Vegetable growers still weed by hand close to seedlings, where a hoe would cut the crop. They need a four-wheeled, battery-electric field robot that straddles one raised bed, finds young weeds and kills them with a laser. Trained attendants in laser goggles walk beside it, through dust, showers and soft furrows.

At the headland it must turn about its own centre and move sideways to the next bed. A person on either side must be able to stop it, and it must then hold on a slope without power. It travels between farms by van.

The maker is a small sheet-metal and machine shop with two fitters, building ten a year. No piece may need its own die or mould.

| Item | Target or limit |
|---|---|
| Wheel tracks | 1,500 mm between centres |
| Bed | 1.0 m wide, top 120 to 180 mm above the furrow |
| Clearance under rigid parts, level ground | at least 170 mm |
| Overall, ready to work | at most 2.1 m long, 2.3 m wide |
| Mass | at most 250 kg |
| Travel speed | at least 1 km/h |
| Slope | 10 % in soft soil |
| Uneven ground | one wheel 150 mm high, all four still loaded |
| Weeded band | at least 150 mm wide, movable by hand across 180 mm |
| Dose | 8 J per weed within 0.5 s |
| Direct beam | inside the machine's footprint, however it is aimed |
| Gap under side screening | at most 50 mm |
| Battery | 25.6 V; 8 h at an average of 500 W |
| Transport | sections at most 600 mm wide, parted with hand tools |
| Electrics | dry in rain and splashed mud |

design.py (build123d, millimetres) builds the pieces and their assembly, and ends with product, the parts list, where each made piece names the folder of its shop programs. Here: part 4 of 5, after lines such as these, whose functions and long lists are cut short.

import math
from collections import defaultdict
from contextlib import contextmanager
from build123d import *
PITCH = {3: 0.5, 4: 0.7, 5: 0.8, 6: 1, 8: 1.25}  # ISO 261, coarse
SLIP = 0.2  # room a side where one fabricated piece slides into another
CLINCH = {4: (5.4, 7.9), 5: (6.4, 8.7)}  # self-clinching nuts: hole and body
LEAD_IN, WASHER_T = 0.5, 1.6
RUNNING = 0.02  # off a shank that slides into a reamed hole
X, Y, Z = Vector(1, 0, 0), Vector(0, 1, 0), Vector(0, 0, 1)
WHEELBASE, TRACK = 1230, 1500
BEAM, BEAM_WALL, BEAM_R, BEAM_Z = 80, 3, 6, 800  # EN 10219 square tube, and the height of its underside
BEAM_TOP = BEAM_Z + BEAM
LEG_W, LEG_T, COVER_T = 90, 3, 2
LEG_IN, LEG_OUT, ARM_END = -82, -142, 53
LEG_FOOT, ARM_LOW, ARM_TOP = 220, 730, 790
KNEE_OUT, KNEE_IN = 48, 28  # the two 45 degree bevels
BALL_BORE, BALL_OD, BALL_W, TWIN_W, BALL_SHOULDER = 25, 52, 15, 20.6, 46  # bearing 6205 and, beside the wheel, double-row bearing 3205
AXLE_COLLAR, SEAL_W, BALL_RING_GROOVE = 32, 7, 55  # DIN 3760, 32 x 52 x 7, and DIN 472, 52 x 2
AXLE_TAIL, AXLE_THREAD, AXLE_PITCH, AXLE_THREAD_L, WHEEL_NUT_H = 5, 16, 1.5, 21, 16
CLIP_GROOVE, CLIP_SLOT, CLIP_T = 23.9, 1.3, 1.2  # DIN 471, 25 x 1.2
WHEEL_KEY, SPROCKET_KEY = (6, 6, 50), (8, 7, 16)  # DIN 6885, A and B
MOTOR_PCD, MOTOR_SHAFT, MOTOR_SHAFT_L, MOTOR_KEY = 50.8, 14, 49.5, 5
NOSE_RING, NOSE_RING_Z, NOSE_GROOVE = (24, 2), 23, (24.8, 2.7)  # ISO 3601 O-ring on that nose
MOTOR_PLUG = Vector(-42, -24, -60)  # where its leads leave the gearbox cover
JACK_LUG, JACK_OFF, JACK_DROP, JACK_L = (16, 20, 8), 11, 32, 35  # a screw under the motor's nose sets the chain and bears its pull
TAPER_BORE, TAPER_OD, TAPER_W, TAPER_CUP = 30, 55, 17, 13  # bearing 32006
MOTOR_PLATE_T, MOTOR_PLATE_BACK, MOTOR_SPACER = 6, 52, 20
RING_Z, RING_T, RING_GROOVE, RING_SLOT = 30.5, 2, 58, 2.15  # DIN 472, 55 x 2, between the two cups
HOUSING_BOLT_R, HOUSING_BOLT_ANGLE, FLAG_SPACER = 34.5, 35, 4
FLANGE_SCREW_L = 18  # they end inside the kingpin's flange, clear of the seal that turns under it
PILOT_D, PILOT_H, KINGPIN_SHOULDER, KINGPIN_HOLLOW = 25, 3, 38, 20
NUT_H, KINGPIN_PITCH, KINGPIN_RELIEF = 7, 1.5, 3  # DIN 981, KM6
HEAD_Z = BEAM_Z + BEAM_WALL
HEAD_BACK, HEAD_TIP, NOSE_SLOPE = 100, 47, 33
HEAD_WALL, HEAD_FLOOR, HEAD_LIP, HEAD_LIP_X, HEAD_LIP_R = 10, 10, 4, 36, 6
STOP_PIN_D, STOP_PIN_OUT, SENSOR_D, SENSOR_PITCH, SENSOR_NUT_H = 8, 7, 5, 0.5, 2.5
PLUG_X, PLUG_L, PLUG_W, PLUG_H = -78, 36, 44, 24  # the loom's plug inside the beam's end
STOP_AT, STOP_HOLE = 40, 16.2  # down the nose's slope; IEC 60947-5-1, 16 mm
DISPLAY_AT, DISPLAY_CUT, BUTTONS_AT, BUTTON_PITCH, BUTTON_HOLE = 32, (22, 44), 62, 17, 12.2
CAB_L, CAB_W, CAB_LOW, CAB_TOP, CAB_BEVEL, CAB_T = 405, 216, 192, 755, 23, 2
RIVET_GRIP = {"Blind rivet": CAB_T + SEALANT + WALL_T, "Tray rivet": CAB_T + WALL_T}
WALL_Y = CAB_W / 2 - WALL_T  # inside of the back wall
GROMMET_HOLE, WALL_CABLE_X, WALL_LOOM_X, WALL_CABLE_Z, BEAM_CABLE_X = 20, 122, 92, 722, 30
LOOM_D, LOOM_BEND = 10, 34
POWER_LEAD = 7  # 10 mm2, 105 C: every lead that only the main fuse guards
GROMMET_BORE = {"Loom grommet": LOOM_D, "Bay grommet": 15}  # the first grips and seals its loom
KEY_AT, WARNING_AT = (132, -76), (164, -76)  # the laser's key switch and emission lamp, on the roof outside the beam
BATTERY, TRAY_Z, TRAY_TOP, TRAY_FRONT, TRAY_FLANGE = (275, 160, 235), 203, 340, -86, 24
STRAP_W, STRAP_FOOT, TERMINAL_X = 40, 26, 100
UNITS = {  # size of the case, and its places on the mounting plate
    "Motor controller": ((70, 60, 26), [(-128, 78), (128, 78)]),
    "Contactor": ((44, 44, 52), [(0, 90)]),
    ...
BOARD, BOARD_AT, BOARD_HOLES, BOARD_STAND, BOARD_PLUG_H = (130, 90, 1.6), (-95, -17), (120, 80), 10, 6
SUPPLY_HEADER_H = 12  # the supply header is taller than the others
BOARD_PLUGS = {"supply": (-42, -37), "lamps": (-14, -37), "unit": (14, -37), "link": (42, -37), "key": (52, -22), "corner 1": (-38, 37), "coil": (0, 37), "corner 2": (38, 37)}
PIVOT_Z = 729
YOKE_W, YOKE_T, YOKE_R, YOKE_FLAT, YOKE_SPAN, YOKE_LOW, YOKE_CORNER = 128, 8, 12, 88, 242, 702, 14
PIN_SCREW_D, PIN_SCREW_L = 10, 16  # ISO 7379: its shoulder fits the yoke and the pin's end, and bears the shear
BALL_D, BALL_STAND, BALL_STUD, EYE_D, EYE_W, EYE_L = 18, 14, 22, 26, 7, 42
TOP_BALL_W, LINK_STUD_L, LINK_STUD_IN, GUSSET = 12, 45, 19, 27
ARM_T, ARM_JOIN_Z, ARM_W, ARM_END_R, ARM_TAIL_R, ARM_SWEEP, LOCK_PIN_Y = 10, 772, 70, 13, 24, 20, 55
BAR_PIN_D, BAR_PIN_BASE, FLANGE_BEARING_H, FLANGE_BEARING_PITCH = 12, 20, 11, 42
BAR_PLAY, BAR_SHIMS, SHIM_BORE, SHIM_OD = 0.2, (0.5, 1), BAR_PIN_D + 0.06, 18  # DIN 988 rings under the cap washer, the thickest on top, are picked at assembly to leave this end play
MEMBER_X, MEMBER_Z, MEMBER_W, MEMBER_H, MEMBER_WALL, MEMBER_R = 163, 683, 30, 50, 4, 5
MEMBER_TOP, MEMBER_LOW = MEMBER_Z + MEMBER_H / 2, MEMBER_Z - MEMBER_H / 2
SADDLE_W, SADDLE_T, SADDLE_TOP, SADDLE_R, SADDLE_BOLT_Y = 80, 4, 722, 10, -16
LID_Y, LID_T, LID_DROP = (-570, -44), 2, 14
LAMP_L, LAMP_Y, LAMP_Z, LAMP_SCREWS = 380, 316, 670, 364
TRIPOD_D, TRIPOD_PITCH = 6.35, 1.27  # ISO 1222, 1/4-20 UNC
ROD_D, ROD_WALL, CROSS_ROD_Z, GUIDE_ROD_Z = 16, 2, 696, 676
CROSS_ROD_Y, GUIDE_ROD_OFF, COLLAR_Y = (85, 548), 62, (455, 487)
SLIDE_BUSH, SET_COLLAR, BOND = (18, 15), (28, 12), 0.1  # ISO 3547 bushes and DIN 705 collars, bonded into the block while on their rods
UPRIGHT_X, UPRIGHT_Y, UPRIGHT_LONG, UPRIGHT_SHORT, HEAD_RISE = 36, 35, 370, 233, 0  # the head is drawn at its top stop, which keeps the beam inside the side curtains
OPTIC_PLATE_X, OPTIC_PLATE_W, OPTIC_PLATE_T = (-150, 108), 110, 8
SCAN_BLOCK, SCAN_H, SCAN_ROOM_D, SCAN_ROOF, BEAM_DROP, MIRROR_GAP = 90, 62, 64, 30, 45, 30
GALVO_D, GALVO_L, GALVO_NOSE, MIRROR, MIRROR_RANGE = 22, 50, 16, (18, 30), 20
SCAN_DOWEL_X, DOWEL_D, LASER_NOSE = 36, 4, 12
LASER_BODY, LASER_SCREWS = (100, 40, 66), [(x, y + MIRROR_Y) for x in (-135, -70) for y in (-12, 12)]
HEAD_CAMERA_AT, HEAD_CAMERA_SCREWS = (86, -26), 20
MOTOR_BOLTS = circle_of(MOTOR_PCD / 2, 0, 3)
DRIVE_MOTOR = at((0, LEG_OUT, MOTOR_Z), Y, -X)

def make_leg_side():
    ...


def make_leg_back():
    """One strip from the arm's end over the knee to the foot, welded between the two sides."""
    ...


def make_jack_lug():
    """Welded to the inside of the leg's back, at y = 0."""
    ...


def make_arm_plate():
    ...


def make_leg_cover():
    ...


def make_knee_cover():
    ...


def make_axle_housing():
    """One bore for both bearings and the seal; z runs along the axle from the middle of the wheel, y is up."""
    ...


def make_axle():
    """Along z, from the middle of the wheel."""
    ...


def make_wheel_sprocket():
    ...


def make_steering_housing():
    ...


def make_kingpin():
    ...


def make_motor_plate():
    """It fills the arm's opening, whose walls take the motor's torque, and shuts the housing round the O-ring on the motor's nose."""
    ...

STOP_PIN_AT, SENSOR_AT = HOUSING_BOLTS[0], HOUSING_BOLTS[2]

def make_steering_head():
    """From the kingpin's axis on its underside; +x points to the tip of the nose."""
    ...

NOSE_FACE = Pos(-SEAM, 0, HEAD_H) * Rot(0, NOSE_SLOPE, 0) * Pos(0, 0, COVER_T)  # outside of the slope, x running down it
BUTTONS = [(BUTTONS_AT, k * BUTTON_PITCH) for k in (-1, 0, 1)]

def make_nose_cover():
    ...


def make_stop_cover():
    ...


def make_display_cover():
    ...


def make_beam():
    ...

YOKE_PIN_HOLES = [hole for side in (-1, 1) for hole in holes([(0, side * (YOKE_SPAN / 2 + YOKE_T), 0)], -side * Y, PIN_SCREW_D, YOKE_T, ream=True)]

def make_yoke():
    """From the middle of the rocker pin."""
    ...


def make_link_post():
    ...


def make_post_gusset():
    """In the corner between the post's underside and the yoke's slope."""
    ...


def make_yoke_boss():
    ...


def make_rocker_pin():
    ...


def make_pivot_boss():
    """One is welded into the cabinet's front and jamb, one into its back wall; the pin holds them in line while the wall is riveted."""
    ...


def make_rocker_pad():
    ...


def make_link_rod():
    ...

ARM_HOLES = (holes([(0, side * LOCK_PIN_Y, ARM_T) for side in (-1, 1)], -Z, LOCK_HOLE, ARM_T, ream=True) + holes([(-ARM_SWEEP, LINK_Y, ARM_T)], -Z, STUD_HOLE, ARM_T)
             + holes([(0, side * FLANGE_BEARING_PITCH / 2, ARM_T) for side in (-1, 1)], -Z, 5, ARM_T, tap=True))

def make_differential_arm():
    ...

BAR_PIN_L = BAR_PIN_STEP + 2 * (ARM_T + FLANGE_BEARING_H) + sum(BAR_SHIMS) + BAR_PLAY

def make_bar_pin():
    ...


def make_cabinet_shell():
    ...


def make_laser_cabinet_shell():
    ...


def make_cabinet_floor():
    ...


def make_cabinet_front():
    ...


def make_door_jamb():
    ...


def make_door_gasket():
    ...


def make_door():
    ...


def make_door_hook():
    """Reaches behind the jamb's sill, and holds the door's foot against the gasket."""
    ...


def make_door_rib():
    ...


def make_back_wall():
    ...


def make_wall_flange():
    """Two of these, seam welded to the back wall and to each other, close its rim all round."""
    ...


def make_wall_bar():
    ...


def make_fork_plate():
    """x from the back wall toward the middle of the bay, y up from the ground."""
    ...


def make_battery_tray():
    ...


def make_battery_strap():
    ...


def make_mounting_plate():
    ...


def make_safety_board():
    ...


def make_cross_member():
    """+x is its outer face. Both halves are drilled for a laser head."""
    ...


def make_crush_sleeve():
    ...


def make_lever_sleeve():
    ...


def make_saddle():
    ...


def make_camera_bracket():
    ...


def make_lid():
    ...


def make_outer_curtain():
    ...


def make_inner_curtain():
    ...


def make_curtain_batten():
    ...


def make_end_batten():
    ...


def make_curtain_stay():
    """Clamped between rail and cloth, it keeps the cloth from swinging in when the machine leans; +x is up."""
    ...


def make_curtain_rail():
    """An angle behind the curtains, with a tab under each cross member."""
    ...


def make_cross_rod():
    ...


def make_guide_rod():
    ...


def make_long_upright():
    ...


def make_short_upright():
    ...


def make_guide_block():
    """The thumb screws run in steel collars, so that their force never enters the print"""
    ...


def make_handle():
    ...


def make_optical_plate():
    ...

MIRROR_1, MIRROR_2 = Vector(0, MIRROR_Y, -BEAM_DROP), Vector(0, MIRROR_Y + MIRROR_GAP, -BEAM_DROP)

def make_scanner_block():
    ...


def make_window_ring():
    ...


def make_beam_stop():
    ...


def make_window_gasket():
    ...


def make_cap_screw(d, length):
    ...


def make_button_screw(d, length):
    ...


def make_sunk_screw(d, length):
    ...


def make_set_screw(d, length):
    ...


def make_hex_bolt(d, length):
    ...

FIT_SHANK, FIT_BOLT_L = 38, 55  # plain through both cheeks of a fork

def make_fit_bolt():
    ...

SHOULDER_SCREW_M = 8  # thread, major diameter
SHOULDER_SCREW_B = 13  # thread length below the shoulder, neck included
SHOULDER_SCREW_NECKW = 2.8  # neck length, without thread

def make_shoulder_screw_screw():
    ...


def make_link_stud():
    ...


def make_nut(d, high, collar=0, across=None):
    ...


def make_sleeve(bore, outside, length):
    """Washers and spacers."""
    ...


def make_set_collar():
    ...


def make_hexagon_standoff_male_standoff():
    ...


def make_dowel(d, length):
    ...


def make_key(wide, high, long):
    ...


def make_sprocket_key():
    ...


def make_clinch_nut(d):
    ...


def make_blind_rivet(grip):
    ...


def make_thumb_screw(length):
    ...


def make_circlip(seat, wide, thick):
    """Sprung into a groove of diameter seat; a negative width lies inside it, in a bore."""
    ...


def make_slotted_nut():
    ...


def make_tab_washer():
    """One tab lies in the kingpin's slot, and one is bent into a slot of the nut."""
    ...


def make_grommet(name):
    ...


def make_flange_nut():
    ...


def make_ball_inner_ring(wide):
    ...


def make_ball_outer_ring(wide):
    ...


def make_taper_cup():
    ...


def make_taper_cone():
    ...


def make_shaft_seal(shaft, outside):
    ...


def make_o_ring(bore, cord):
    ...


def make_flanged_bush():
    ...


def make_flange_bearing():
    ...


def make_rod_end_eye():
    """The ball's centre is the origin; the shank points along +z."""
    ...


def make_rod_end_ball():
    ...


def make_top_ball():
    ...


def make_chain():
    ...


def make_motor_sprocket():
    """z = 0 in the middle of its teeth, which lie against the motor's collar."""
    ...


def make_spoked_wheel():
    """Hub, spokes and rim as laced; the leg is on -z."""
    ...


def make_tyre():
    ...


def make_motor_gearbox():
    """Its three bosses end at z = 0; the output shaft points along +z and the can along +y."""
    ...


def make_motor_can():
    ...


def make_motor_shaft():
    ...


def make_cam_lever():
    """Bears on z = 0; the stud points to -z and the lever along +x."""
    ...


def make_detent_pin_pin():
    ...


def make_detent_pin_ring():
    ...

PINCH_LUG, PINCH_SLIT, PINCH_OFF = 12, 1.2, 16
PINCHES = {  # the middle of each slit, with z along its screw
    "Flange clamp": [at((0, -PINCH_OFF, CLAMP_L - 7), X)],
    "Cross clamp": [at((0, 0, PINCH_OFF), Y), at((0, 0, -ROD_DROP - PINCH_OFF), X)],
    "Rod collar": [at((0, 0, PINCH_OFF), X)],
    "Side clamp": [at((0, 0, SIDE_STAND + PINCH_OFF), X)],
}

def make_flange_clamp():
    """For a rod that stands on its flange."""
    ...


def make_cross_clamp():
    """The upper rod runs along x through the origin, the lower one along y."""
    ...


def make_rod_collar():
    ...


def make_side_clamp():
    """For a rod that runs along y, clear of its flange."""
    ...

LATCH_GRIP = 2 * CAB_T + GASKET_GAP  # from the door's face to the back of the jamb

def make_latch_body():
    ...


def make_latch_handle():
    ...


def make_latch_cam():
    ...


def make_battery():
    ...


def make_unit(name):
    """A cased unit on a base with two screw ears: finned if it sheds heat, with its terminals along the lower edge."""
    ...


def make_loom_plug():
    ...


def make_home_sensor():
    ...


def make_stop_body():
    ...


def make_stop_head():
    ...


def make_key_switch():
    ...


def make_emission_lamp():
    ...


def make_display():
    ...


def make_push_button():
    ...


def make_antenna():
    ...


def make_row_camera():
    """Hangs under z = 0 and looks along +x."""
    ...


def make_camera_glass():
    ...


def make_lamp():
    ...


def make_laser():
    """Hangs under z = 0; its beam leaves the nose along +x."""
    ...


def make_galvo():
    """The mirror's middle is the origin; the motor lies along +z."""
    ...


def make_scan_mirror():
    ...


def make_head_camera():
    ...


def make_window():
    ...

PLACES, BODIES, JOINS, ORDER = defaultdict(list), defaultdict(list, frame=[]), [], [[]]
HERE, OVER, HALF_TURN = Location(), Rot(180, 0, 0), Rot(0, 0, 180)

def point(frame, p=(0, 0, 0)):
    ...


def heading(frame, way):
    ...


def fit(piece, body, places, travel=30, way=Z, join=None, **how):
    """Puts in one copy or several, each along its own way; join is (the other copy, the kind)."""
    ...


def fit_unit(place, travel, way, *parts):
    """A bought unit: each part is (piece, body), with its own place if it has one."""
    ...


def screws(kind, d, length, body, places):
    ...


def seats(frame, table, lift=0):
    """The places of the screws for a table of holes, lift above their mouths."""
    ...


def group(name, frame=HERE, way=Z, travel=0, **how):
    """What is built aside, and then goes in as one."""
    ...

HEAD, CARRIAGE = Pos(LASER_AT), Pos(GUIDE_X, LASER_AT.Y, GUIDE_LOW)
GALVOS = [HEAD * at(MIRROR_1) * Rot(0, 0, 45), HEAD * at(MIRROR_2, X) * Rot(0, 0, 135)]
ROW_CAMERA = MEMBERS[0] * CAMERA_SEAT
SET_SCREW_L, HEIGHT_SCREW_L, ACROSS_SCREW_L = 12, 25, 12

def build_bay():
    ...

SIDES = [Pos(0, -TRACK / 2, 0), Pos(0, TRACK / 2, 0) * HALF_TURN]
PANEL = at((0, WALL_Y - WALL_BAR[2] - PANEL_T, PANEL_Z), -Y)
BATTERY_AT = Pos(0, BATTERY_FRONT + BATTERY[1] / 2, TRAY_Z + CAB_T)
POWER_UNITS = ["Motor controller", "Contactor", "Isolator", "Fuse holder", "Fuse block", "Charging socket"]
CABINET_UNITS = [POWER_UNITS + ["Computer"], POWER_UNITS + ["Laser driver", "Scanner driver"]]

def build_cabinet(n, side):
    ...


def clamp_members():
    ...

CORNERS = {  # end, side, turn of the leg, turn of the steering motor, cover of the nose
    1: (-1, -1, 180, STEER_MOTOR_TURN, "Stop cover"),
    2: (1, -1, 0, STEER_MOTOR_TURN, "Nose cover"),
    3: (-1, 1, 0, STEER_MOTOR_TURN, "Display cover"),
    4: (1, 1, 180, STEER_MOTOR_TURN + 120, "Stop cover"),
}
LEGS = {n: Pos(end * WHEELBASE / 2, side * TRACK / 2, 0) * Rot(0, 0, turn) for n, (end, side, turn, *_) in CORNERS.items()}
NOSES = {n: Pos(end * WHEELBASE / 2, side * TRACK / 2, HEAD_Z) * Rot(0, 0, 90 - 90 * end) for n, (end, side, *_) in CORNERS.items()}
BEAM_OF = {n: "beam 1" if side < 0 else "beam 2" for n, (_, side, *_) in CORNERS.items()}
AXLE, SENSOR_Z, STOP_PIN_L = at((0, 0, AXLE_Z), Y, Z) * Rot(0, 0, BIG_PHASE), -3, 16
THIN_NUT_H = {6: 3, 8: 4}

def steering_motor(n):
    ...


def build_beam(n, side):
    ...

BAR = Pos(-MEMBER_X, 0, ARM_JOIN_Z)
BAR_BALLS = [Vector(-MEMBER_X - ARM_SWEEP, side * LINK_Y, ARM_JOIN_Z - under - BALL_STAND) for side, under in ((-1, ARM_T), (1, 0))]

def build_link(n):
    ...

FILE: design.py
def build_differential():
    for n in (1, 2):
        build_link(n)
    with group("differential bar", BAR, Z, 50):
        for k, arm in enumerate((BAR * OVER, BAR), 1):
            with group(f"differential arm {k}", arm, Z, 20):
                fit("Differential arm", "bar", arm)
                fit("Flange bearing", "bar", arm * Pos(0, 0, ARM_T))
                screws("Button screw", 5, 12, "bar", seats(arm, ARM_HOLES[-2:], 5))
        for seat in seats(BAR, ARM_HOLES[:2]):
            pin, _ = fit_unit(seat * Rot(0, 0, 90), 35, Z, ("Lock pin", "bar"), ("Lock pin ring", "bar"))
            JOINS.append([pin, "Differential arm-1", "snap"])
    fit("Lock nut M8", "bar", [Pos(ball + Z * (BALL_STAND + ARM_T)) for ball in BAR_BALLS], 15)
    for k, t in enumerate(BAR_SHIMS):
        fit(f"Shim ring {t:g} mm", "bar", BAR * Pos(0, 0, ARM_T + FLANGE_BEARING_H + sum(BAR_SHIMS[:k])), 10)
    cap = Pos(-MEMBER_X, 0, SADDLE_TOP + BAR_PIN_L)
    fit("Large washer M6", "frame", cap, 10)
    screws("Button screw", 6, 12, "frame", cap * Pos(0, 0, WASHER_T))


def build_robot():
    with group("bay"):
        build_bay()
    for n, side in enumerate(SIDES, 1):
        with group(f"cabinet {n}", side, -Y, 80):
            build_cabinet(n, side)
    clamp_members()
    for n, side in enumerate(SIDES, 1):
        with group(f"beam {n}", side, Z, 120):
            build_beam(n, side)
        fit("Shoulder screw", f"beam {n}", seats(side * Pos(0, 0, PIVOT_Z), YOKE_PIN_HOLES, -PIN_SCREW_L), PIN_SCREW_L + SHOULDER_SCREW_B + 2)
    lid = fit("Lid", "frame", Pos(0, sum(LID_Y) / 2, MEMBER_TOP), 25)
    JOINS.extend([lid, f"Cross member-{n}", "rests"] for n in (1, 2))
    build_differential()


# ================================================================ cables
CABLES = []


def via(body, frame, *stations):
    """Stations of a cable on one body: a point, or a point and the way that it runs there."""
    pairs = [station if len(tuple(station)) == 2 else (station, None) for station in stations]
    return [(body, point(frame, p), way and heading(frame, way)) for p, way in pairs]


def cable(d, colour, *runs):
    stations = [station for run in runs for station in run]
    through = []
    for k, (body, p, way) in enumerate(stations):
        if not way:
            before, after = Vector(p) - Vector(stations[k - 1][1]), Vector(stations[k + 1][1]) - Vector(p)
            way = heading(HERE, before.normalized() + after.normalized())
        through.append([body, p, way])
    CABLES.append({"d": d, "finish": f"{colour} rubber", "through": through})


def terminal(name, pole, k=0):
    """A point on a unit's terminal strip, or a plug of the safety board, on the mounting plate."""
    if name == "Safety board":
        return Vector(*BOARD_AT, BOARD_STAND + BOARD[2] + (SUPPLY_HEADER_H if pole == "supply" else BOARD_PLUG_H)) + Vector(BOARD_PLUGS[pole])
    (long, wide, high), places = UNITS[name]
    return Vector(*places[k], high + 6) + Vector(pole * (long / 2 - 8), 8 - wide / 2)


def wire_cabinet(n, side):
    panel = side * PANEL
    post = lambda hand: via("frame", side * BATTERY_AT, ((hand * TERMINAL_X, -BATTERY[1] / 4, BATTERY[2] + 12), Z))

    def jumper(d, colour, a, b, high=100, aside=0):
        middle = (a + b) / 2
        cable(d, colour, via("frame", panel, (a, Z), ((middle.X + aside, middle.Y, high), (b.X - a.X, b.Y - a.Y, 0)), (b, -Z)))

    cable(POWER_LEAD, "red", post(-1), via("frame", panel, (terminal("Fuse holder", -1), -Z)))
    jumper(POWER_LEAD, "red", terminal("Fuse holder", 1), terminal("Isolator", -0.7), 76)
    jumper(POWER_LEAD, "red", terminal("Isolator", 1), terminal("Contactor", -1), 110, 24)
    jumper(POWER_LEAD, "red", terminal("Fuse holder", 0.7), terminal("Charging socket", -1), 104)
    jumper(POWER_LEAD, "red", terminal("Contactor", -0.6), terminal("Fuse block", -1), 88)
    for k in (0, 1):
        jumper(POWER_LEAD, "red", terminal("Contactor", 1), terminal("Motor controller", -1, k), 108)
    for minus in (terminal("Motor controller", -0.6, 0), terminal("Motor controller", -0.6, 1), terminal("Charging socket", 1), terminal("Fuse block", 1)):
        cable(POWER_LEAD, "black", post(1), via("frame", panel, (minus.X + (TERMINAL_X - minus.X) / 3, max(minus.Y - 35, -95), 125), (minus, -Z)))
    branches = [(2.5, terminal("Safety board", "supply") - X * 2.5, terminal("Safety board", "supply") + X * 2.5)]
    branches += [(3.5, terminal(name, 1), terminal(name, 0.8)) for name in CABINET_UNITS[n - 1][len(POWER_UNITS):]]
    for k, (d, plus, minus) in enumerate(branches):
        jumper(d, "red", terminal("Fuse block", 0.3 * k - 0.6), plus, 88 + 5 * k)
        jumper(d, "black", terminal("Fuse block", 0.7), minus, 78 + 5 * k)
    jumper(POWER_LEAD, "red", terminal("Contactor", 0.6), terminal("Fuse block", 0.35), 96)
    jumper(2.5, "red", terminal("Fuse block", 0.18), terminal("Safety board", "coil") + X * 2.5, 70)
    jumper(4, "grey", terminal("Safety board", "coil") - X * 1.25, terminal("Contactor", 0), 90)
    jumper(4, "grey", terminal("Safety board", "unit"), terminal(CABINET_UNITS[n - 1][len(POWER_UNITS)], -1), 95)
    if "Laser driver" in CABINET_UNITS[n - 1]:
        jumper(3, "grey", terminal("Scanner driver", 0.4), terminal("Laser driver", 0.4), 72)
        for (x, y), off in ((KEY_AT, -2.5), (WARNING_AT, 2.5)):
            cable(3, "grey", via("frame", side, ((x, y, CAB_TOP - 30), -Z), (x - 40, y + 10, CAB_TOP - 110)), via("frame", panel, (terminal("Safety board", "key") + X * off, -Z)))
    for k, end in enumerate((-1, 1)):
        jumper(5, "grey", terminal("Safety board", f"corner {k + 1}"), terminal("Motor controller", 0, k), 90)
        cable(LOOM_D, "black", via("frame", panel, (terminal("Motor controller", 0.8 * end, k), Z)), *loom(n, side, end))


def loom(n, side, end):
    """Out of the back wall, over the roof's edge in a free arch that takes up the rocking, and up into the beam."""
    x, r, plug = end * WALL_LOOM_X, LOOM_BEND, WHEELBASE / 2 + PLUG_X - PLUG_L / 2
    wall, arch, eye = CAB_W / 2 + 3, WALL_CABLE_Z + 2 * r, end * BEAM_CABLE_X
    return (via("frame", side, ((end * (WALL_LOOM_X + 28), -8, WALL_CABLE_Z - 36), Z), ((x, 50, WALL_CABLE_Z), Y), ((x, wall, WALL_CABLE_Z), Y), ((x, wall + r, WALL_CABLE_Z + r), Z), ((x, wall, arch), -Y)),
            via(f"beam {n}", side, ((eye, r, BEAM_Z - r), -Y), ((eye, 0, BEAM_Z), Z), ((eye + end * r, 0, BEAM_Z + r), end * X), ((end * plug, 0, HEAD_Z + HEAD_FLOOR + PLUG_H / 2), end * X)))


def coil(centre, first, then, advance, quarters, r=48):
    """Spare cable, tied in turns: it starts on the side first, runs toward then, and advances with each quarter turn."""
    spokes = [first, then, -first, -then]
    return [(Vector(centre) + spokes[k % 4] * r + advance * k, spokes[(k + 1) % 4] + advance / r) for k in range(quarters + 1)]


def over_knee(out, down):
    """Across the knee's bevel, in a loose tie that keeps a lead under the arm's top, where the beam sweeps past; it draws on the spare turns behind."""
    y, z = LEG_OUT + KNEE_OUT - down - 3, ARM_TOP - down + 3
    return [((way * out * LEG_W / 2, y, z), -out * X) for way in (1, -1)]


DRIVE_LEADS = {  # from the nose to the drive motor, in the leg's own frame; the slack lets it steer
    1: [*over_knee(1, 23), *coil((-66, -95, 712), -Y, -Z, X * -2, 7, 45), (-76, -165, 690), (-65, -225, 600), (-15, -255, 572), (30, -245, 574)],
    2: [(105, -30, 785), (145, -70, 700), *coil((135, -92, 545), X, -Z, Y * -2.2, 9, 50), (85, -165, 515), (62, -238, 560)],
    3: [*over_knee(-1, 23), *coil((72, -88, 746), -Y, -Z, X * 2, 7, 36), (112, -160, 745), (125, -215, 660), (72, -250, 587)],
    4: [(-98, 8, 785), *coil((-104, -18, 690), Y, -Z, X * -2, 5, 52), (-92, -125, 590), (-62, -210, 560), (-10, -242, 564), (32, -238, 573)],
}


def steering_lead(n, out, off):
    """From the nose to under the steering motor, with the slack for its whole turn; off keeps two leads apart."""
    if n == 1:
        return [*over_knee(out, 17 - 0.7 * off), (-92 - off, -98, 740), (-104 - off, -88, 660), (-96 - off, -40, 612), (-70, 30 + off, 634), (-14, 58 + off, 620)]
    if n == 3:
        return [*over_knee(out, 17 - 0.7 * off), (100 + off, -84, 768), (124 + off, -34, 715), (122 + off, 0, 618), (104, 62 + off, 640), (58, 58 + off, 618)]
    spare = coil((out * (124 + off), 34, 695), -Y, -Z, X * out * 2, 5, 42 - off / 2)
    return [(out * (100 + off), 8, 785), *spare, (out * 92, 62 + off, 626), (out * 62, 40 + off, 616)]


def wire_corner(n):
    beam, leg, nose, frame = BEAM_OF[n], f"leg {n}", NOSES[n], LEGS[n]
    out = round(Vector(heading(nose, X)).dot(Vector(heading(frame, X))))  # the nose's way in the leg's own frame
    socket_at = lambda y, z: ((PLUG_X + PLUG_L / 2, y, HEAD_FLOOR + z), X)
    beside = lambda y: [((92 - y, -out * 55, 2 + y / 2), (0, -out, -0.3))] * (n in (1, 3))
    mouth = lambda y: via(beam, nose, socket_at(out * y, 9), ((10, out * y, 19), X), ((HEAD_TIP + 4, out * y * 1.5, 13), (1, out * y / 30, -0.15)), *beside(-y))
    cable(7, "white", mouth(-8), via(leg, frame, *DRIVE_LEADS[n], ((DRIVE_MOTOR * Pos(MOTOR_PLUG)).position, Y)))
    plug = (frame.inverse() * steering_motor(n) * Pos(MOTOR_PLUG)).position
    for d, colour, y, pole in ((7, "white", 8, 3), (4, "#2fae8f", 0, -4)):
        cable(d, colour, mouth(y), via(leg, frame, *steering_lead(n, out, y), (plug + Y * pole, Z)))
    cable(3, "grey", via(beam, nose, socket_at(-8, 20), ((SENSOR_AT[0] - 14, SENSOR_AT[1] + 4, 35), X), ((*SENSOR_AT, SENSOR_Z + 20), -Z)))
    face = nose * NOSE_FACE
    for d, p in {"Stop cover": [(4, (STOP_AT, 0, -26))], "Display cover": [(3, (DISPLAY_AT - 5, 0, -14))]}.get(CORNERS[n][4], []):
        cable(d, "grey", via(beam, nose, socket_at(0, 15)), via(beam, face, (p, Z)))
    for x, y in BUTTONS if CORNERS[n][4] == "Display cover" else ():  # each key has its own input on the display
        cable(2, "grey", via(beam, face, ((x, y, -12), -Z), (((x + DISPLAY_AT + 6) / 2, y, -21), -X), ((DISPLAY_AT + 6, y, -14), Z)))


def wire_bay():
    def wall(n, hand, hole, name, pole):
        """From the bay through a grommet of cabinet n to a terminal."""
        side = SIDES[n - 1]
        x, z, end = (hand if n == 1 else -hand) * WALL_CABLE_X + hole[0], WALL_CABLE_Z + hole[1], terminal(name, pole)
        return (via("frame", side, ((x, CAB_W / 2 + 8, z), -Y), ((x, WALL_Y - 30, z), -Y), ((x, -35, z - 70), -Z))
                + via("frame", side * PANEL, (end.X + (x - end.X) / 4, end.Y + 28, 112), (end, -Z)))

    def backward(run):
        return [(body, p, way and [-v for v in way]) for body, p, way in reversed(run)]

    def along(x, z, *ys):
        return via("frame", HERE, *[((x, y, z), (0, ys[-1] - ys[0], 0)) for y in ys])

    far, near = CROSS_ROD_Y[1] + 10, LID_Y[0] + 5
    cable(6, "black", backward(wall(1, 1, (-4, 0), "Safety board", "link")), along(104, 678, near, far), wall(2, 1, (4, 0), "Safety board", "link"))
    cable(4, "black", backward(wall(1, 1, (2.5, 4.2), "Computer", -0.6)), along(112, 682, near, far), wall(2, 1, (-2.5, 4.2), "Scanner driver", -1))
    camera = (HEAD_CAMERA_AT[0], HEAD_CAMERA_AT[1] - 14.5, -20)
    cable(4, "black", via("head", HEAD, (camera, -Y), (camera[0] + 4, -120, -30)), via("frame", HERE, ((112, 70, 440), -Y), (114, 15, 600)), along(112, 674, -40, near), wall(1, 1, (2.5, -4.2), "Computer", -0.3))
    antenna = lambda n, x: via(f"beam {n}", SIDES[n - 1], ((x * 41, 0, BEAM_TOP + YOKE_T + 4), x * X), (x * 95, 60, BEAM_TOP))
    cable(3, "black", antenna(1, 1), via("frame", SIDES[0], (WALL_CABLE_X + 6, 160, 775)), wall(1, 1, (5.7, 0), "Computer", 0))
    cable(3, "black", antenna(2, -1), via("frame", HERE, (116, 610, 760)), along(118, 680, far, near), wall(1, 1, (1.6, 0), "Computer", 0.2))
    cable(4, "black", via("frame", ROW_CAMERA, ((0, 45, -12.5), Y)), via("frame", HERE, ((-184, -140, 690), -Y), ((-186, -400, 708), -Y), (-174, -465, 721), (-140, -535, 724)), wall(1, -1, (0, 0), "Computer", 0.4))
    over = lambda x, z: via("frame", HERE, ((x, 440, 450), Y), (x, 495, 600), ((x, CROSS_ROD_Y[1], z), Y))
    laser = (-SCAN_BLOCK / 2 - LASER_BODY[0] + 3, MIRROR_1.Y + LASER_BODY[1] / 2, -24)
    cable(6, "black", via("head", HEAD, (laser, Y), (laser[0] + 12, 105, -40)), over(-108, 724), wall(2, -1, (-4, 0), "Laser driver", 0))
    lead = Vector(0, MIRROR_1.Y + GALVO_D / 2, MIRROR_1.Z + GALVO_NOSE + GALVO_L - 5)  # sideways, under the guide block at any height
    cable(4, "black", via("head", HEAD, (lead, Y), ((16, 50, lead.Z), Y), (-10, 115, -5)), over(-100, 728), wall(2, -1, (2.5, 4.2), "Scanner driver", 0))
    cable(4, "black", via("head", GALVOS[1], ((0, 0, GALVO_NOSE + GALVO_L), Z)), via("head", HEAD, ((92, 50, -45), Y), (90, 110, -35)), over(97, 722), wall(2, 1, (-2.5, -4.2), "Scanner driver", -0.4))
    for hand in (-1, 1):
        end = (hand * (MEMBER_X - MEMBER_W / 2 - 10), LAMP_Y + LAMP_SCREWS / 2 - 8, LAMP_Z + 3)
        cable(3, "black", via("frame", HERE, (end, Y), ((hand * 124, far, LAMP_Z), Y)), wall(2, hand, (-5.7 * hand, 0), "Safety board", "lamps"))


def wire_robot():
    for n, side in enumerate(SIDES, 1):
        wire_cabinet(n, side)
    for n in CORNERS:
        wire_corner(n)
    wire_bay()


# ================================================================ the product
GREY, BLACK = "#9aa6b2 paint", "black paint"
SHEET, PLATE, STRONG_PLATE, ALLOY, ALLOY_SHEET = "steel DC01", "mild steel S235", "structural steel S355", "aluminium 6061-T6", "aluminium 5052-H32"
# The leg's back and the yoke are bent tightly: their S355 is the cold-forming grade S355MC, EN 10149-2
MADE = {
    **dict.fromkeys(["Beam", "Yoke boss", "Back wall", "Wall flange", "Wall bar", "Door rib", "Fork plate", "Pivot boss", "Cross member", "Crush sleeve", "Lever sleeve", "Saddle"], (PLATE, GREY)),
    **dict.fromkeys(["Leg side", "Leg back", "Arm plate", "Jack lug", "Differential arm"], (STRONG_PLATE, GREY)),
    **dict.fromkeys(["Leg cover", "Knee cover", "Nose cover", "Stop cover", "Display cover", "Cabinet shell", "Laser cabinet shell", "Cabinet floor", "Cabinet front", "Door jamb", "Door", "Door hook"], (SHEET, GREY)),
    **dict.fromkeys(["Steering head", "Axle housing"], (ALLOY, GREY)),
    **dict.fromkeys(["Yoke", "Link post", "Post gusset"], (STRONG_PLATE, BLACK)),
    **dict.fromkeys(["Battery tray", "Battery strap", "Curtain rail"], ("galvanised steel DX51D", "zinc steel")),
    **dict.fromkeys(["Axle", "Kingpin", "Bar pin"], ("alloy steel 42CrMo4", "zinc steel")),
    **dict.fromkeys(["Rocker pin", "Link rod"], ("stainless steel 303", "stainless steel")),
    **dict.fromkeys(["Cross rod", "Guide rod", "Long upright", "Short upright"], (PLATE, "#6b5548 phosphated steel")),
    **dict.fromkeys(["Steering housing", "Curtain batten", "End batten"], (ALLOY, "aluminium")),
    **dict.fromkeys(["Optical plate", "Scanner block", "Window ring", "Beam stop"], (ALLOY, "black anodised aluminium")),
    **dict.fromkeys(["Outer curtain", "Inner curtain"], ("fabric", "#7f858c fabric")),
    "Motor plate": (PLATE, "zinc steel"),
    "Wheel sprocket": ("steel C45", "zinc steel"),
    "Mounting plate": (ALLOY_SHEET, "aluminium"),
    "Lid": (ALLOY_SHEET, GREY),
    "Camera bracket": ("brass C260", "brass"),
    "Rocker pad": ("rubber EPDM", "grey rubber"),
    "Window gasket": ("rubber EPDM", "black rubber"),
    "Door gasket": ("foam", "black rubber"),
    "Guide block": ("PETG", "white plastic"),
    "Handle": ("PETG", "#f2b705 plastic"),
    "Safety board": ("FR4", "green plastic"),
    "Curtain stay": ("FR4", "green plastic"),
}


def thread(male, d, start, end, pitch=None, xy=(0, 0)):
    return {"male": male, "d": d, "pitch": pitch or PITCH[d], "from": [*xy, start], "to": [*xy, end]}


def pinch_threads(name):
    return [{**thread(False, 4, 0, 0), "from": point(place, (0, 0, -PINCH_SLIT / 2)), "to": point(place, (0, 0, -PINCH_LUG / 2))} for place in PINCHES[name]]


def bought(name, material, finish, grams, *threads, **more):
    return {"bought": name, "material": material, "finish": finish, "grams": grams, **({"threads": list(threads)} if threads else {}), **more}


GEAR_MOTOR = "self-locking worm gear motor 24 V 8 A, 22 rpm, 26 N m, 60 N m peak at 18 A, with Hall encoder"
WHEEL = "fat-bike wheel 20 x 4 with tyre and tube, 36 spokes, keyed hub 20 x 135"
TAPER, ROD_END = "taper roller bearing 32006, 30 x 55 x 17", "wide-angle rod end M8, male, with ball stud M8, tilt 35 degrees"
TWIN, TOP_END = "sealed double-row angular contact ball bearing 3205-2RS, 25 x 52 x 20.6", "rod end M8, male, bore 8"
LATCH, STOP = "quarter-turn T-handle latch, 19 mm body", "short emergency stop button, 16 mm hole, 32 mm head, twist release, 2 NC"
GALVO, ROW_CAM = "galvanometer servo motor 18 mN m, with 10 mm scan mirror and position detector", "depth camera 90 x 25 x 25, USB 5 V 3.5 W"
LOCK_PIN = "detent pin 8 x 20 with ring, ground h9, stainless, 30 kN double shear"
SCREW_STANDARD = {"Button screw": "ISO7380", "Cap screw": "ISO4762", "Sunk screw": "ISO10642", "Set screw": "ISO4026", "Hex bolt": "ISO4017"}
BOUGHT = {
    "Black screw M4x8": {"bought": "ISO7380 M4x8", "finish": "blackened steel"},
    **{f"Clinch nut M{d}": {"bought": f"CLINCH M{d}"} for d in CLINCH},
    "Lock nut M5": {"bought": "ISO7040 M5"},
    **{f"Thin nut M{d}": {"bought": f"ISO4035 M{d}"} for d in THIN_NUT_H},
    "Washer M8": {"bought": "ISO7089 M8"},
    "Link stud": {"bought": f"ROD M8x{LINK_STUD_L}"},
    "Fit bolt": bought("hexagon fit bolt DIN 609 M8 x 55, shank 9, 8.8", "steel, class 8.8", "zinc steel", 31, thread(True, 8, -FIT_SHANK, -FIT_BOLT_L)),
    "Shoulder screw": bought("shoulder screw 10 x 16, M8, ISO 7379, 12.9", "alloy steel 12.9", "zinc steel", 24.1, thread(True, SHOULDER_SCREW_M, -SHOULDER_SCREW_NECKW, -SHOULDER_SCREW_B)),
    "Lock nut M8": {"bought": "ISO7040 M8"},
    "Wheel nut": bought("flange lock nut M16 x 1.5, flange 34", "steel, class 8", "zinc steel", 48, thread(False, AXLE_THREAD, 0, WHEEL_NUT_H, AXLE_PITCH)),
    "Dowel 4x16": {"bought": "ISO2338 4x16"},
    "Dowel 8x16": {"bought": "ISO2338 8x16"},
    "Set collar": bought("set collar DIN 705 A 16, 28 x 12, tapped M6", "free-cutting steel", "zinc steel", 38, {**thread(False, 6, 0, 0), "from": [SET_COLLAR[0] / 2, 0, 0], "to": [ROD_D / 2, 0, 0]}),
    "Slide bush": bought("wrapped composite bush 16 x 18 x 15", "mild steel strip with sintered bronze and PTFE lining", "tin-plated steel", 6),
    "Ball bearing outer ring": {"bought": "BEARING 6205"},
    "Ball bearing inner ring": {"bought": "BEARING 6205"},
    "Twin bearing outer ring": bought(TWIN, "bearing steel 100Cr6", "ground steel", 120),
    "Twin bearing inner ring": bought(TWIN, "bearing steel 100Cr6", "ground steel", 60),
    "Motor seal": {"bought": "ORING 24x2"},
    "Large washer M6": bought("large or penny washer ISO7093 M6, 18 x 1.6, zinc steel", "mild steel", "zinc steel", 2.8),
    **{f"Shim ring {t:g} mm": bought(f"shim ring {BAR_PIN_D} x {SHIM_OD} x {t:g}, stainless steel, DIN 988", "stainless steel 304", "stainless steel", 1.1 * t) for t in BAR_SHIMS},
    "Cap screw M5x30": bought("socket cap screw M5 x 30, ISO 4762, 12.9, zinc flake", "alloy steel 12.9", "zinc steel", 5.5, thread(True, 5, -8, -30)),  # its head is the steering's stop
    "Spacer M5x4": bought("hardened steel round spacer M5 x 4, plain, outside 8, 40 HRC", "steel C45", "zinc steel", 1),
    "Spacer M6x20": bought("aluminium round spacer M6 x 20, plain, outside 12", "aluminium", "aluminium", 4.4),
    "Standoff": bought("male-female hexagon standoff M3 x 10 + 6, 5.5 across flats, brass", "brass", "brass", 2.2, thread(True, 3, -0.75, -6), thread(False, 3, BOARD_STAND, 4)),
    **{f"Thumb screw M6x{n}": bought(f"knurled thumb screw M6 x {n}, low, head 24 x 5", "stainless steel 303", "stainless steel", 22, thread(True, 6, 0, -n)) for n in (ACROSS_SCREW_L, HEIGHT_SCREW_L)},
    **{name: bought(f"sealed stainless blind rivet 4 x 10, dome head, for a stack of {grip:g}", "stainless steel 304", "stainless steel", 1.3, set=True) for name, grip in RIVET_GRIP.items()},
    **{name: bought(f"cable grommet, hole 20, bore {bore}, flange 24, for 3 mm sheet", "rubber", "black rubber", 2) for name, bore in GROMMET_BORE.items()},
    "Wheel key": bought("parallel key DIN6885 A 6 x 6 x 50, steel C45", "steel C45", "bright steel", 13.7),
    "Sprocket key": bought("parallel key DIN6885 B 8 x 7, cut to 16, steel C45", "steel C45", "bright steel", 7),
    "Axle circlip": bought("shaft circlip DIN 471 25 x 1.2, groove 23.9 x 1.3", "spring steel", "blackened spring steel", 1.9, flexible=True),
    "Housing circlip": bought("bore circlip DIN 472 55 x 2, groove 58 x 2.15", "spring steel", "blackened spring steel", 9, flexible=True),
    "Bearing circlip": bought("bore circlip DIN 472 52 x 2, groove 55 x 2.15", "spring steel", "blackened spring steel", 8, flexible=True),
    "Slotted nut": bought("slotted nut DIN 981 KM6, M30 x 1.5", "steel C45", "steel", 43, thread(False, TAPER_BORE, 0, -NUT_H, KINGPIN_PITCH)),
    "Tab washer": bought("tab washer DIN 5406 MB6", "mild steel", "steel", 8),
    "Taper bearing cup": bought(TAPER, "bearing steel 100Cr6", "ground steel", 56),
    "Taper bearing cone": bought(TAPER, "bearing steel 100Cr6", "ground steel", 114),
    "Axle seal": bought("rotary shaft seal 32 x 52 x 7, type A, nbr", "rubber", "black rubber", 18),
    "Kingpin seal": bought("rotary shaft seal 38 x 55 x 7, type A, nbr", "rubber", "black rubber", 18),
    "Rocker bush": bought("flanged plain bush 25 x 28 x 21.5, flange 35, plastic", "filled pa6 with solid lubricant", "dark grey plastic", 5),
    "Flange bearing": bought("two-bolt flange bearing, plastic, bore 12", "filled pa6 with solid lubricant", "black plastic", 12),
    "Rod end eye": bought(ROD_END, "zinc steel", "zinc steel", 24, thread(True, 8, 16, EYE_L)),
    "Rod end ball": bought(ROD_END, "bearing steel", "chrome", 34, thread(True, 8, BALL_STAND, BALL_STAND + BALL_STUD)),
    "Top rod end eye": bought(TOP_END, "zinc steel", "black paint", 24, thread(True, 8, 16, EYE_L)),
    "Top rod end ball": bought(TOP_END, "bearing steel", "chrome", 16),
    "Chain": bought("roller chain 06B-1, simplex, 82 pitches", "steel", "grey steel", 320),
    "Motor sprocket": bought("sprocket 06B-1, 12 teeth, bore 14, keyway 5", "steel C45", "steel", 72),
    "Spoked wheel": bought(WHEEL, "aluminium", "black paint", 1650),
    "Tyre": bought(WHEEL, "rubber", "black rubber", 1750),
    "Motor gearbox": bought(GEAR_MOTOR, "aluminium", "aluminium", 900, *[thread(False, 6, 0, -13, xy=xy) for xy in MOTOR_BOLTS]),
    "Motor can": bought(GEAR_MOTOR, "steel", "#7d868c paint", 1350),
    "Motor shaft": bought(GEAR_MOTOR, "steel", "bright steel", 150, thread(False, 6, MOTOR_SHAFT_L, MOTOR_SHAFT_L - 13)),
    "Cam lever": bought("cam lever with steel stud M8 x 55, plain for 38", "zinc", "#b5182b paint", 97, thread(True, 8, -FIT_SHANK, -FIT_BOLT_L)),
    "Lock pin": bought(LOCK_PIN, "stainless steel 304", "stainless steel", 15.2),
    "Lock pin ring": bought(LOCK_PIN, "stainless steel 304", "stainless steel", 1.45),
    "Flange clamp": bought("flanged rod clamp 16 mm, slit", "aluminium", "black paint", 46, *pinch_threads("Flange clamp")),
    "Cross clamp": bought("cross rod clamp 16 x 16 mm, slit", "aluminium", "black paint", 61, *pinch_threads("Cross clamp")),
    "Side clamp": bought("side-flanged rod clamp 16 mm, slit", "aluminium", "black paint", 56, *pinch_threads("Side clamp")),
    "Rod collar": bought("clamp collar 16 mm, slit", "aluminium", "black paint", 26, *pinch_threads("Rod collar")),
    "Latch body": bought(LATCH, "zinc", "black paint", 35, thread(True, 19, 0, SLIP - LATCH_GRIP, 1)),
    "Latch handle": bought(LATCH, "zinc", "black plastic", 70, thread(False, 5, -LATCH_GRIP - 3, 7 - LATCH_GRIP)),
    "Latch nut": bought("thin panel nut M19x1, hexagon 22, 3 thick, brass", "brass", "nickel", 4, thread(False, 19, 0, 3, 1)),
    "Latch cam": bought("latch cam 35 mm, 7 mm square", "mild steel", "zinc steel", 17),
    "Battery": bought("lithium iron phosphate battery 25.6 V 100 Ah with protection, thermistor and two folding handles", "ABS", "black plastic", 20000),
    "Motor controller": bought("two-channel brushed motor controller 24 V 2 x 30 A, CAN, encoder and enable inputs", "aluminium", "black anodised aluminium", 160),
    "Contactor": bought("contactor 100 A, coil 24 V 3 W", "PA6", "black plastic", 220),
    "Isolator": bought("battery isolator switch 48 V 100 A", "PA6", "red plastic", 150),
    "Fuse holder": bought("fuse holder with bolt-down fuse 80 A", "PA6", "black plastic", 60),
    "Fuse block": bought("mini blade fuse block, 4 separate ways with fuses 2 A, 3 A, 5 A and 7.5 A, and negative bar", "PA6", "black plastic", 45),
    "Charging socket": bought("shrouded battery charging socket, 2 poles, 100 A", "PA6", "yellow plastic", 25),
    "Computer": bought("image computer 9 to 36 V 60 W with satellite receiver and inertial sensor", "aluminium", "black anodised aluminium", 1300),
    "Laser driver": bought("laser diode driver 24 V 90 W with interlock and gate inputs", "aluminium", "aluminium", 320),
    "Scanner driver": bought("two-axis galvanometer driver 24 V 35 W", "aluminium", "aluminium", 320),
    "Loom plug": bought("sealed plug and socket, 16 poles, 4 x 30 A", "PA6", "black plastic", 35),
    "Home sensor": bought("inductive sensor M5 x 0.5, 24 V, 2.5 mm", "stainless steel 304", "stainless steel", 4, thread(True, SENSOR_D, 0, 18, SENSOR_PITCH)),
    "Sensor nut": bought("thin panel nut M5x0.5, hexagon 7, 2.5 thick, brass", "brass", "nickel", 0.5, thread(False, SENSOR_D, 0, SENSOR_NUT_H, SENSOR_PITCH)),
    "Stop button body": bought(STOP, "PA6", "yellow plastic", 10, thread(True, 16, 0, -10, 1)),
    "Stop button head": bought(STOP, "PA6", "red plastic", 6),
    "Stop button nut": bought("thin panel nut M16x1, hexagon 19, 2.5 thick, brass", "brass", "nickel", 2.6, thread(False, 16, 0, 2.5, 1)),
    "Display": bought("snap-in panel display 48 x 26, 24 V 0.5 W, CAN, three key inputs", "ABS", "black plastic", 18),
    "Key switch": bought("sealed panel key switch, 16 mm hole, 24 V 1 A, key free when off", "zinc", "chrome", 28, thread(True, 16, 0, -12, 1)),
    "Emission lamp": bought("sealed amber LED indicator lamp, 16 mm hole, 24 V 0.5 W", "PC", "#ffa000 plastic", 9, thread(True, 16, 0, -12, 1)),
    "Panel nut": bought("thin panel nut M16x1, hexagon 19, 2.5 thick, brass", "brass", "nickel", 2.6, thread(False, 16, 0, 2.5, 1)),
    "Push button": bought("short push button, 12 mm hole, momentary, 24 V 0.5 A", "stainless steel 304", "black plastic", 6, thread(True, 12, 0, -9, 0.75)),
    "Push button nut": bought("thin panel nut M12x0.75, hexagon 14, 2 thick, brass", "brass", "nickel", 1, thread(False, 12, 0, 2, 0.75)),
    "Antenna": bought("satellite antenna with magnet base", "ABS", "black plastic", 175),
    "Row camera": bought(ROW_CAM, "aluminium", "aluminium", 68, thread(False, TRIPOD_D, 0, -8, TRIPOD_PITCH)),
    "Camera screw": bought("button head screw 1/4-20 UNC x 5/16", "stainless steel 304", "stainless steel", 3.4, thread(True, TRIPOD_D, 0, -8, TRIPOD_PITCH)),
    "Camera glass": bought(ROW_CAM, "glass", "black plastic", 4),
    "Lamp bar": bought("LED lamp bar 24 V 8 W, 380 long", "aluminium", "white plastic", 140),
    "Laser module": bought("laser diode module 450 nm, 20 W optical, with focusing lens and fan", "aluminium", "black anodised aluminium", 620, *[thread(False, 4, 0, -10, xy=xy) for xy in LASER_SCREWS]),
    "Galvanometer": bought(GALVO, "steel", "black anodised aluminium", 95),
    "Scan mirror": bought(GALVO, "glass", "chrome", 5),
    "Head camera": bought("machine vision camera 29 x 29 with lens, USB 5 V 4.5 W", "aluminium", "black anodised aluminium", 150, *[thread(False, 3, 0, -6, xy=(0, side * HEAD_CAMERA_SCREWS / 2)) for side in (-1, 1)]),
    "Window": bought("coated laser window 72 x 3", "glass", "clear", 30),
}

ROCK, ACROSS, HEIGHT = (-12, 12), (-98.5, 118.5), (-80, HEAD_RISE)


def copies(name, part):
    return [place * part for place in PLACES[name]]


def hinge(name, on, moves, frame, axis, **more):
    return {"name": name, "type": "hinge", "on": on, "moves": moves, "at": point(frame), "axis": heading(frame, axis), **more}


if __name__ == "__main__":
    build_robot()
    wire_robot()
    assembly = Compound(children=[
        *copies("Leg side", make_leg_side()),  # Leg side
        *copies("Leg back", make_leg_back()),  # Leg back
        *copies("Arm plate", make_arm_plate()),  # Arm plate
        *copies("Jack lug", make_jack_lug()),  # Jack lug
        *copies("Leg cover", make_leg_cover()),  # Leg cover
        *copies("Knee cover", make_knee_cover()),  # Knee cover
        *copies("Axle housing", make_axle_housing()),  # Axle housing
        *copies("Axle", make_axle()),  # Axle
        *copies("Wheel sprocket", make_wheel_sprocket()),  # Wheel sprocket
        *copies("Steering housing", make_steering_housing()),  # Steering housing
        *copies("Kingpin", make_kingpin()),  # Kingpin
        *copies("Motor plate", make_motor_plate()),  # Motor plate
        *copies("Steering head", make_steering_head()),  # Steering head
        *copies("Nose cover", make_nose_cover()),  # Nose cover
        *copies("Stop cover", make_stop_cover()),  # Stop cover
        *copies("Display cover", make_display_cover()),  # Display cover
        *copies("Beam", make_beam()),  # Beam
        *copies("Yoke", make_yoke()),  # Yoke
        *copies("Link post", make_link_post()),  # Link post
        *copies("Post gusset", make_post_gusset()),  # Post gusset
        *copies("Yoke boss", make_yoke_boss()),  # Yoke boss
        *copies("Rocker pin", make_rocker_pin()),  # Rocker pin
        *copies("Pivot boss", make_pivot_boss()),  # Pivot boss
        *copies("Rocker pad", make_rocker_pad()),  # Rocker pad
        *copies("Link rod", make_link_rod()),  # Link rod
        *copies("Differential arm", make_differential_arm()),  # Differential arm
        *copies("Bar pin", make_bar_pin()),  # Bar pin
        *copies("Cabinet shell", make_cabinet_shell()),  # Cabinet shell
        *copies("Laser cabinet shell", make_laser_cabinet_shell()),  # Laser cabinet shell
        *copies("Cabinet floor", make_cabinet_floor()),  # Cabinet floor
        *copies("Cabinet front", make_cabinet_front()),  # Cabinet front
        *copies("Door jamb", make_door_jamb()),  # Door jamb
        *copies("Door gasket", make_door_gasket()),  # Door gasket
        *copies("Door", make_door()),  # Door
        *copies("Door hook", make_door_hook()),  # Door hook
        *copies("Door rib", make_door_rib()),  # Door rib
        *copies("Back wall", make_back_wall()),  # Back wall
        *copies("Wall flange", make_wall_flange()),  # Wall flange
        *copies("Wall bar", make_wall_bar()),  # Wall bar
        *copies("Fork plate", make_fork_plate()),  # Fork plate
        *copies("Battery tray", make_battery_tray()),  # Battery tray
        *copies("Battery strap", make_battery_strap()),  # Battery strap
        *copies("Mounting plate", make_mounting_plate()),  # Mounting plate
        *copies("Safety board", make_safety_board()),  # Safety board
        *copies("Cross member", make_cross_member()),  # Cross member
        *copies("Crush sleeve", make_crush_sleeve()),  # Crush sleeve
        *copies("Lever sleeve", make_lever_sleeve()),  # Lever sleeve
        *copies("Saddle", make_saddle()),  # Saddle
        *copies("Camera bracket", make_camera_bracket()),  # Camera bracket
        *copies("Lid", make_lid()),  # Lid
        *copies("Outer curtain", make_outer_curtain()),  # Outer curtain
        *copies("Inner curtain", make_inner_curtain()),  # Inner curtain
        *copies("Curtain batten", make_curtain_batten()),  # Curtain batten
        *copies("End batten", make_end_batten()),  # End batten
        *copies("Curtain rail", make_curtain_rail()),  # Curtain rail
        *copies("Curtain stay", make_curtain_stay()),  # Curtain stay

        *copies("Cross rod", make_cross_rod()),  # Cross rod
        *copies("Guide rod", make_guide_rod()),  # Guide rod
        *copies("Long upright", make_long_upright()),  # Long upright
        *copies("Short upright", make_short_upright()),  # Short upright
        *copies("Guide block", make_guide_block()),  # Guide block
        *copies("Handle", make_handle()),  # Handle
        *copies("Optical plate", make_optical_plate()),  # Optical plate
        *copies("Scanner block", make_scanner_block()),  # Scanner block
        *copies("Window ring", make_window_ring()),  # Window ring
        *copies("Beam stop", make_beam_stop()),  # Beam stop
        *copies("Window gasket", make_window_gasket()),  # Window gasket
        *copies("Window", make_window()),  # Window
        *copies("Head camera", make_head_camera()),  # Head camera
        *copies("Scan mirror", make_scan_mirror()),  # Scan mirror
        *copies("Galvanometer", make_galvo()),  # Galvanometer
        *copies("Laser module", make_laser()),  # Laser module
        *copies("Lamp bar", make_lamp()),  # Lamp bar
        *copies("Camera glass", make_camera_glass()),  # Camera glass
        *copies("Camera screw", make_button_screw(TRIPOD_D, 8)),  # Camera screw
        *copies("Row camera", make_row_camera()),  # Row camera
        *copies("Antenna", make_antenna()),  # Antenna
        *copies("Push button nut", make_nut(12, 2, across=14)),  # Push button nut
        *copies("Push button", make_push_button()),  # Push button
        *copies("Display", make_display()),  # Display
        *copies("Key switch", make_key_switch()),  # Key switch
        *copies("Emission lamp", make_emission_lamp()),  # Emission lamp
        *copies("Panel nut", make_nut(16, 2.5, across=19)),  # Panel nut
        *copies("Stop button nut", make_nut(16, 2.5, across=19)),  # Stop button nut
        *copies("Stop button head", make_stop_head()),  # Stop button head
        *copies("Stop button body", make_stop_body()),  # Stop button body
        *copies("Sensor nut", make_nut(SENSOR_D, SENSOR_NUT_H, across=7)),  # Sensor nut
        *copies("Home sensor", make_home_sensor()),  # Home sensor
        *copies("Loom plug", make_loom_plug()),  # Loom plug
        *copies("Scanner driver", make_unit("Scanner driver")),  # Scanner driver
        *copies("Laser driver", make_unit("Laser driver")),  # Laser driver
        *copies("Computer", make_unit("Computer")),  # Computer
        *copies("Charging socket", make_unit("Charging socket")),  # Charging socket
        *copies("Fuse block", make_unit("Fuse block")),  # Fuse block
        *copies("Fuse holder", make_unit("Fuse holder")),  # Fuse holder
        *copies("Isolator", make_unit("Isolator")),  # Isolator
        *copies("Contactor", make_unit("Contactor")),  # Contactor
        *copies("Motor controller", make_unit("Motor controller")),  # Motor controller
        *copies("Battery", make_battery()),  # Battery
        *copies("Latch cam", make_latch_cam()),  # Latch cam
        *copies("Latch nut", make_nut(19, 3, across=22)),  # Latch nut
        *copies("Latch handle", make_latch_handle()),  # Latch handle
        *copies("Latch body", make_latch_body()),  # Latch body
        *copies("Rod collar", make_rod_collar()),  # Rod collar
        *copies("Side clamp", make_side_clamp()),  # Side clamp
        *copies("Cross clamp", make_cross_clamp()),  # Cross clamp
        *copies("Flange clamp", make_flange_clamp()),  # Flange clamp
        *copies("Lock pin ring", make_detent_pin_ring()),  # Lock pin ring
        *copies("Lock pin", make_detent_pin_pin()),  # Lock pin
        *copies("Cam lever", make_cam_lever()),  # Cam lever
        *copies("Motor shaft", make_motor_shaft()),  # Motor shaft
        *copies("Motor can", make_motor_can()),  # Motor can
        *copies("Motor gearbox", make_motor_gearbox()),  # Motor gearbox
        *copies("Tyre", make_tyre()),  # Tyre
        *copies("Spoked wheel", make_spoked_wheel()),  # Spoked wheel
        *copies("Motor sprocket", make_motor_sprocket()),  # Motor sprocket
        *copies("Chain", make_chain()),  # Chain
        *copies("Rod end ball", make_rod_end_ball()),  # Rod end ball
        *copies("Rod end eye", make_rod_end_eye()),  # Rod end eye
        *copies("Top rod end ball", make_top_ball()),  # Top rod end ball
        *copies("Top rod end eye", make_rod_end_eye()),  # Top rod end eye
        *copies("Flange bearing", make_flange_bearing()),  # Flange bearing
        *copies("Rocker bush", make_flanged_bush()),  # Rocker bush
        *copies("Slide bush", make_sleeve(ROD_D + 3 * RUNNING, *SLIDE_BUSH)),  # Slide bush
        *copies("Motor seal", make_o_ring(*NOSE_RING)),  # Motor seal
        *copies("Kingpin seal", make_shaft_seal(KINGPIN_SHOULDER, TAPER_OD)),  # Kingpin seal
        *copies("Axle seal", make_shaft_seal(AXLE_COLLAR, BALL_OD)),  # Axle seal
        *copies("Taper bearing cone", make_taper_cone()),  # Taper bearing cone
        *copies("Taper bearing cup", make_taper_cup()),  # Taper bearing cup
        *copies("Slotted nut", make_slotted_nut()),  # Slotted nut
        *copies("Tab washer", make_tab_washer()),  # Tab washer
        *copies("Bearing circlip", make_circlip(BALL_RING_GROOVE, -4.5, RING_T)),  # Bearing circlip
        *copies("Housing circlip", make_circlip(RING_GROOVE, -4.5, RING_T)),  # Housing circlip
        *copies("Axle circlip", make_circlip(CLIP_GROOVE, 3, CLIP_T)),  # Axle circlip
        *copies("Sprocket key", make_sprocket_key()),  # Sprocket key
        *copies("Wheel key", make_key(*WHEEL_KEY)),  # Wheel key
        *copies("Bay grommet", make_grommet("Bay grommet")),  # Bay grommet
        *copies("Loom grommet", make_grommet("Loom grommet")),  # Loom grommet
        *copies("Blind rivet", make_blind_rivet(RIVET_GRIP["Blind rivet"])),  # Blind rivet
        *copies("Tray rivet", make_blind_rivet(RIVET_GRIP["Tray rivet"])),  # Tray rivet
        *copies("Thumb screw M6x25", make_thumb_screw(HEIGHT_SCREW_L)),  # Thumb screw M6x25
        *copies("Thumb screw M6x12", make_thumb_screw(ACROSS_SCREW_L)),  # Thumb screw M6x12
        *copies("Standoff", make_hexagon_standoff_male_standoff()),  # Standoff
        *copies("Spacer M6x20", make_sleeve(6.4, 12, MOTOR_SPACER)),  # Spacer M6x20
        *copies("Spacer M5x4", make_sleeve(5.3, 8, FLAG_SPACER)),  # Spacer M5x4
        *copies("Large washer M6", make_sleeve(6.4, 18, WASHER_T)),  # Large washer M6
        *copies("Washer M8", make_sleeve(8.4, 16, WASHER_T)),  # Washer M8
        *copies("Shim ring 0.5 mm", make_sleeve(SHIM_BORE, SHIM_OD, BAR_SHIMS[0])),  # Shim ring 0.5 mm
        *copies("Shim ring 1 mm", make_sleeve(SHIM_BORE, SHIM_OD, BAR_SHIMS[1])),  # Shim ring 1 mm
        *copies("Ball bearing inner ring", make_ball_inner_ring(BALL_W)),  # Ball bearing inner ring
        *copies("Twin bearing inner ring", make_ball_inner_ring(TWIN_W)),  # Twin bearing inner ring
        *copies("Ball bearing outer ring", make_ball_outer_ring(BALL_W)),  # Ball bearing outer ring
        *copies("Twin bearing outer ring", make_ball_outer_ring(TWIN_W)),  # Twin bearing outer ring
        *copies("Set collar", make_set_collar()),  # Set collar
        *copies("Dowel 8x16", make_dowel(STOP_PIN_D, STOP_PIN_L)),  # Dowel 8x16
        *copies("Dowel 4x16", make_dowel(DOWEL_D, 2 * OPTIC_PLATE_T)),  # Dowel 4x16
        *copies("Wheel nut", make_flange_nut()),  # Wheel nut
        *copies("Lock nut M8", make_nut(8, 6.8, 2.4)),  # Lock nut M8
        *copies("Thin nut M8", make_nut(8, THIN_NUT_H[8])),  # Thin nut M8
        *copies("Thin nut M6", make_nut(6, THIN_NUT_H[6])),  # Thin nut M6
        *copies("Lock nut M5", make_nut(5, 4.7, 1.5)),  # Lock nut M5
        *copies("Clinch nut M5", make_clinch_nut(5)),  # Clinch nut M5
        *copies("Clinch nut M4", make_clinch_nut(4)),  # Clinch nut M4
        *copies("Black screw M4x8", make_button_screw(4, 8)),  # Black screw M4x8
        *copies("Button screw M3x6", make_button_screw(3, 6)),  # Button screw M3x6
        *copies("Button screw M3x12", make_button_screw(3, 12)),  # Button screw M3x12
        *copies("Button screw M4x8", make_button_screw(4, 8)),  # Button screw M4x8
        *copies("Button screw M4x10", make_button_screw(4, 10)),  # Button screw M4x10
        *copies("Button screw M4x12", make_button_screw(4, 12)),  # Button screw M4x12
        *copies("Button screw M4x16", make_button_screw(4, 16)),  # Button screw M4x16
        *copies("Button screw M4x20", make_button_screw(4, 20)),  # Button screw M4x20
        *copies("Button screw M5x6", make_button_screw(5, 6)),  # Button screw M5x6
        *copies("Button screw M5x8", make_button_screw(5, 8)),  # Button screw M5x8
        *copies("Button screw M5x12", make_button_screw(5, 12)),  # Button screw M5x12
        *copies("Button screw M5x16", make_button_screw(5, 16)),  # Button screw M5x16
        *copies("Button screw M5x60", make_button_screw(5, 60)),  # Button screw M5x60
        *copies("Button screw M6x12", make_button_screw(6, 12)),  # Button screw M6x12
        *copies("Button screw M6x18", make_button_screw(6, FLANGE_SCREW_L)),  # Button screw M6x18
        *copies("Button screw M8x16", make_button_screw(8, 16)),  # Button screw M8x16
        *copies("Shoulder screw", make_shoulder_screw_screw()),  # Shoulder screw
        *copies("Link stud", make_link_stud()),  # Link stud
        *copies("Fit bolt", make_fit_bolt()),  # Fit bolt
        *copies("Cap screw M4x12", make_cap_screw(4, 12)),  # Cap screw M4x12
        *copies("Cap screw M5x50", make_cap_screw(5, 50)),  # Cap screw M5x50
        *copies("Cap screw M5x25", make_cap_screw(5, 25)),  # Cap screw M5x25
        *copies("Cap screw M5x30", make_cap_screw(5, 30)),  # Cap screw M5x30
        *copies("Hex bolt M6x35", make_hex_bolt(6, JACK_L)),  # Hex bolt M6x35
        *copies("Hex bolt M8x50", make_hex_bolt(8, 50)),  # Hex bolt M8x50
        *copies("Set screw M5x12", make_set_screw(5, 12)),  # Set screw M5x12
        *copies("Sunk screw M6x20", make_sunk_screw(6, 20)),  # Sunk screw M6x20
        *copies("Sunk screw M6x35", make_sunk_screw(6, 35)),  # Sunk screw M6x35
    ])

    product = {
        "name": "Four-wheeled laser weeding robot",
        "yearly": 10,
        "pieces": {
            **{name: {"folder": name.lower().replace(" ", "_"), "material": material, "finish": finish} for name, (material, finish) in MADE.items()},
            **{name: {"bought": f"{standard} {name.split()[-1]}", "finish": "zinc steel"} for kind, standard in SCREW_STANDARD.items() for name in PLACES if name.startswith(kind)},
            **BOUGHT,
        },
        "bodies": BODIES,
        # Each screw that has no lock nut is set with medium thread locker, but for the thumb screws
        # The door gasket is drawn at its free thickness, reaching into door and jamb by what they squeeze it
        "joins": JOINS,
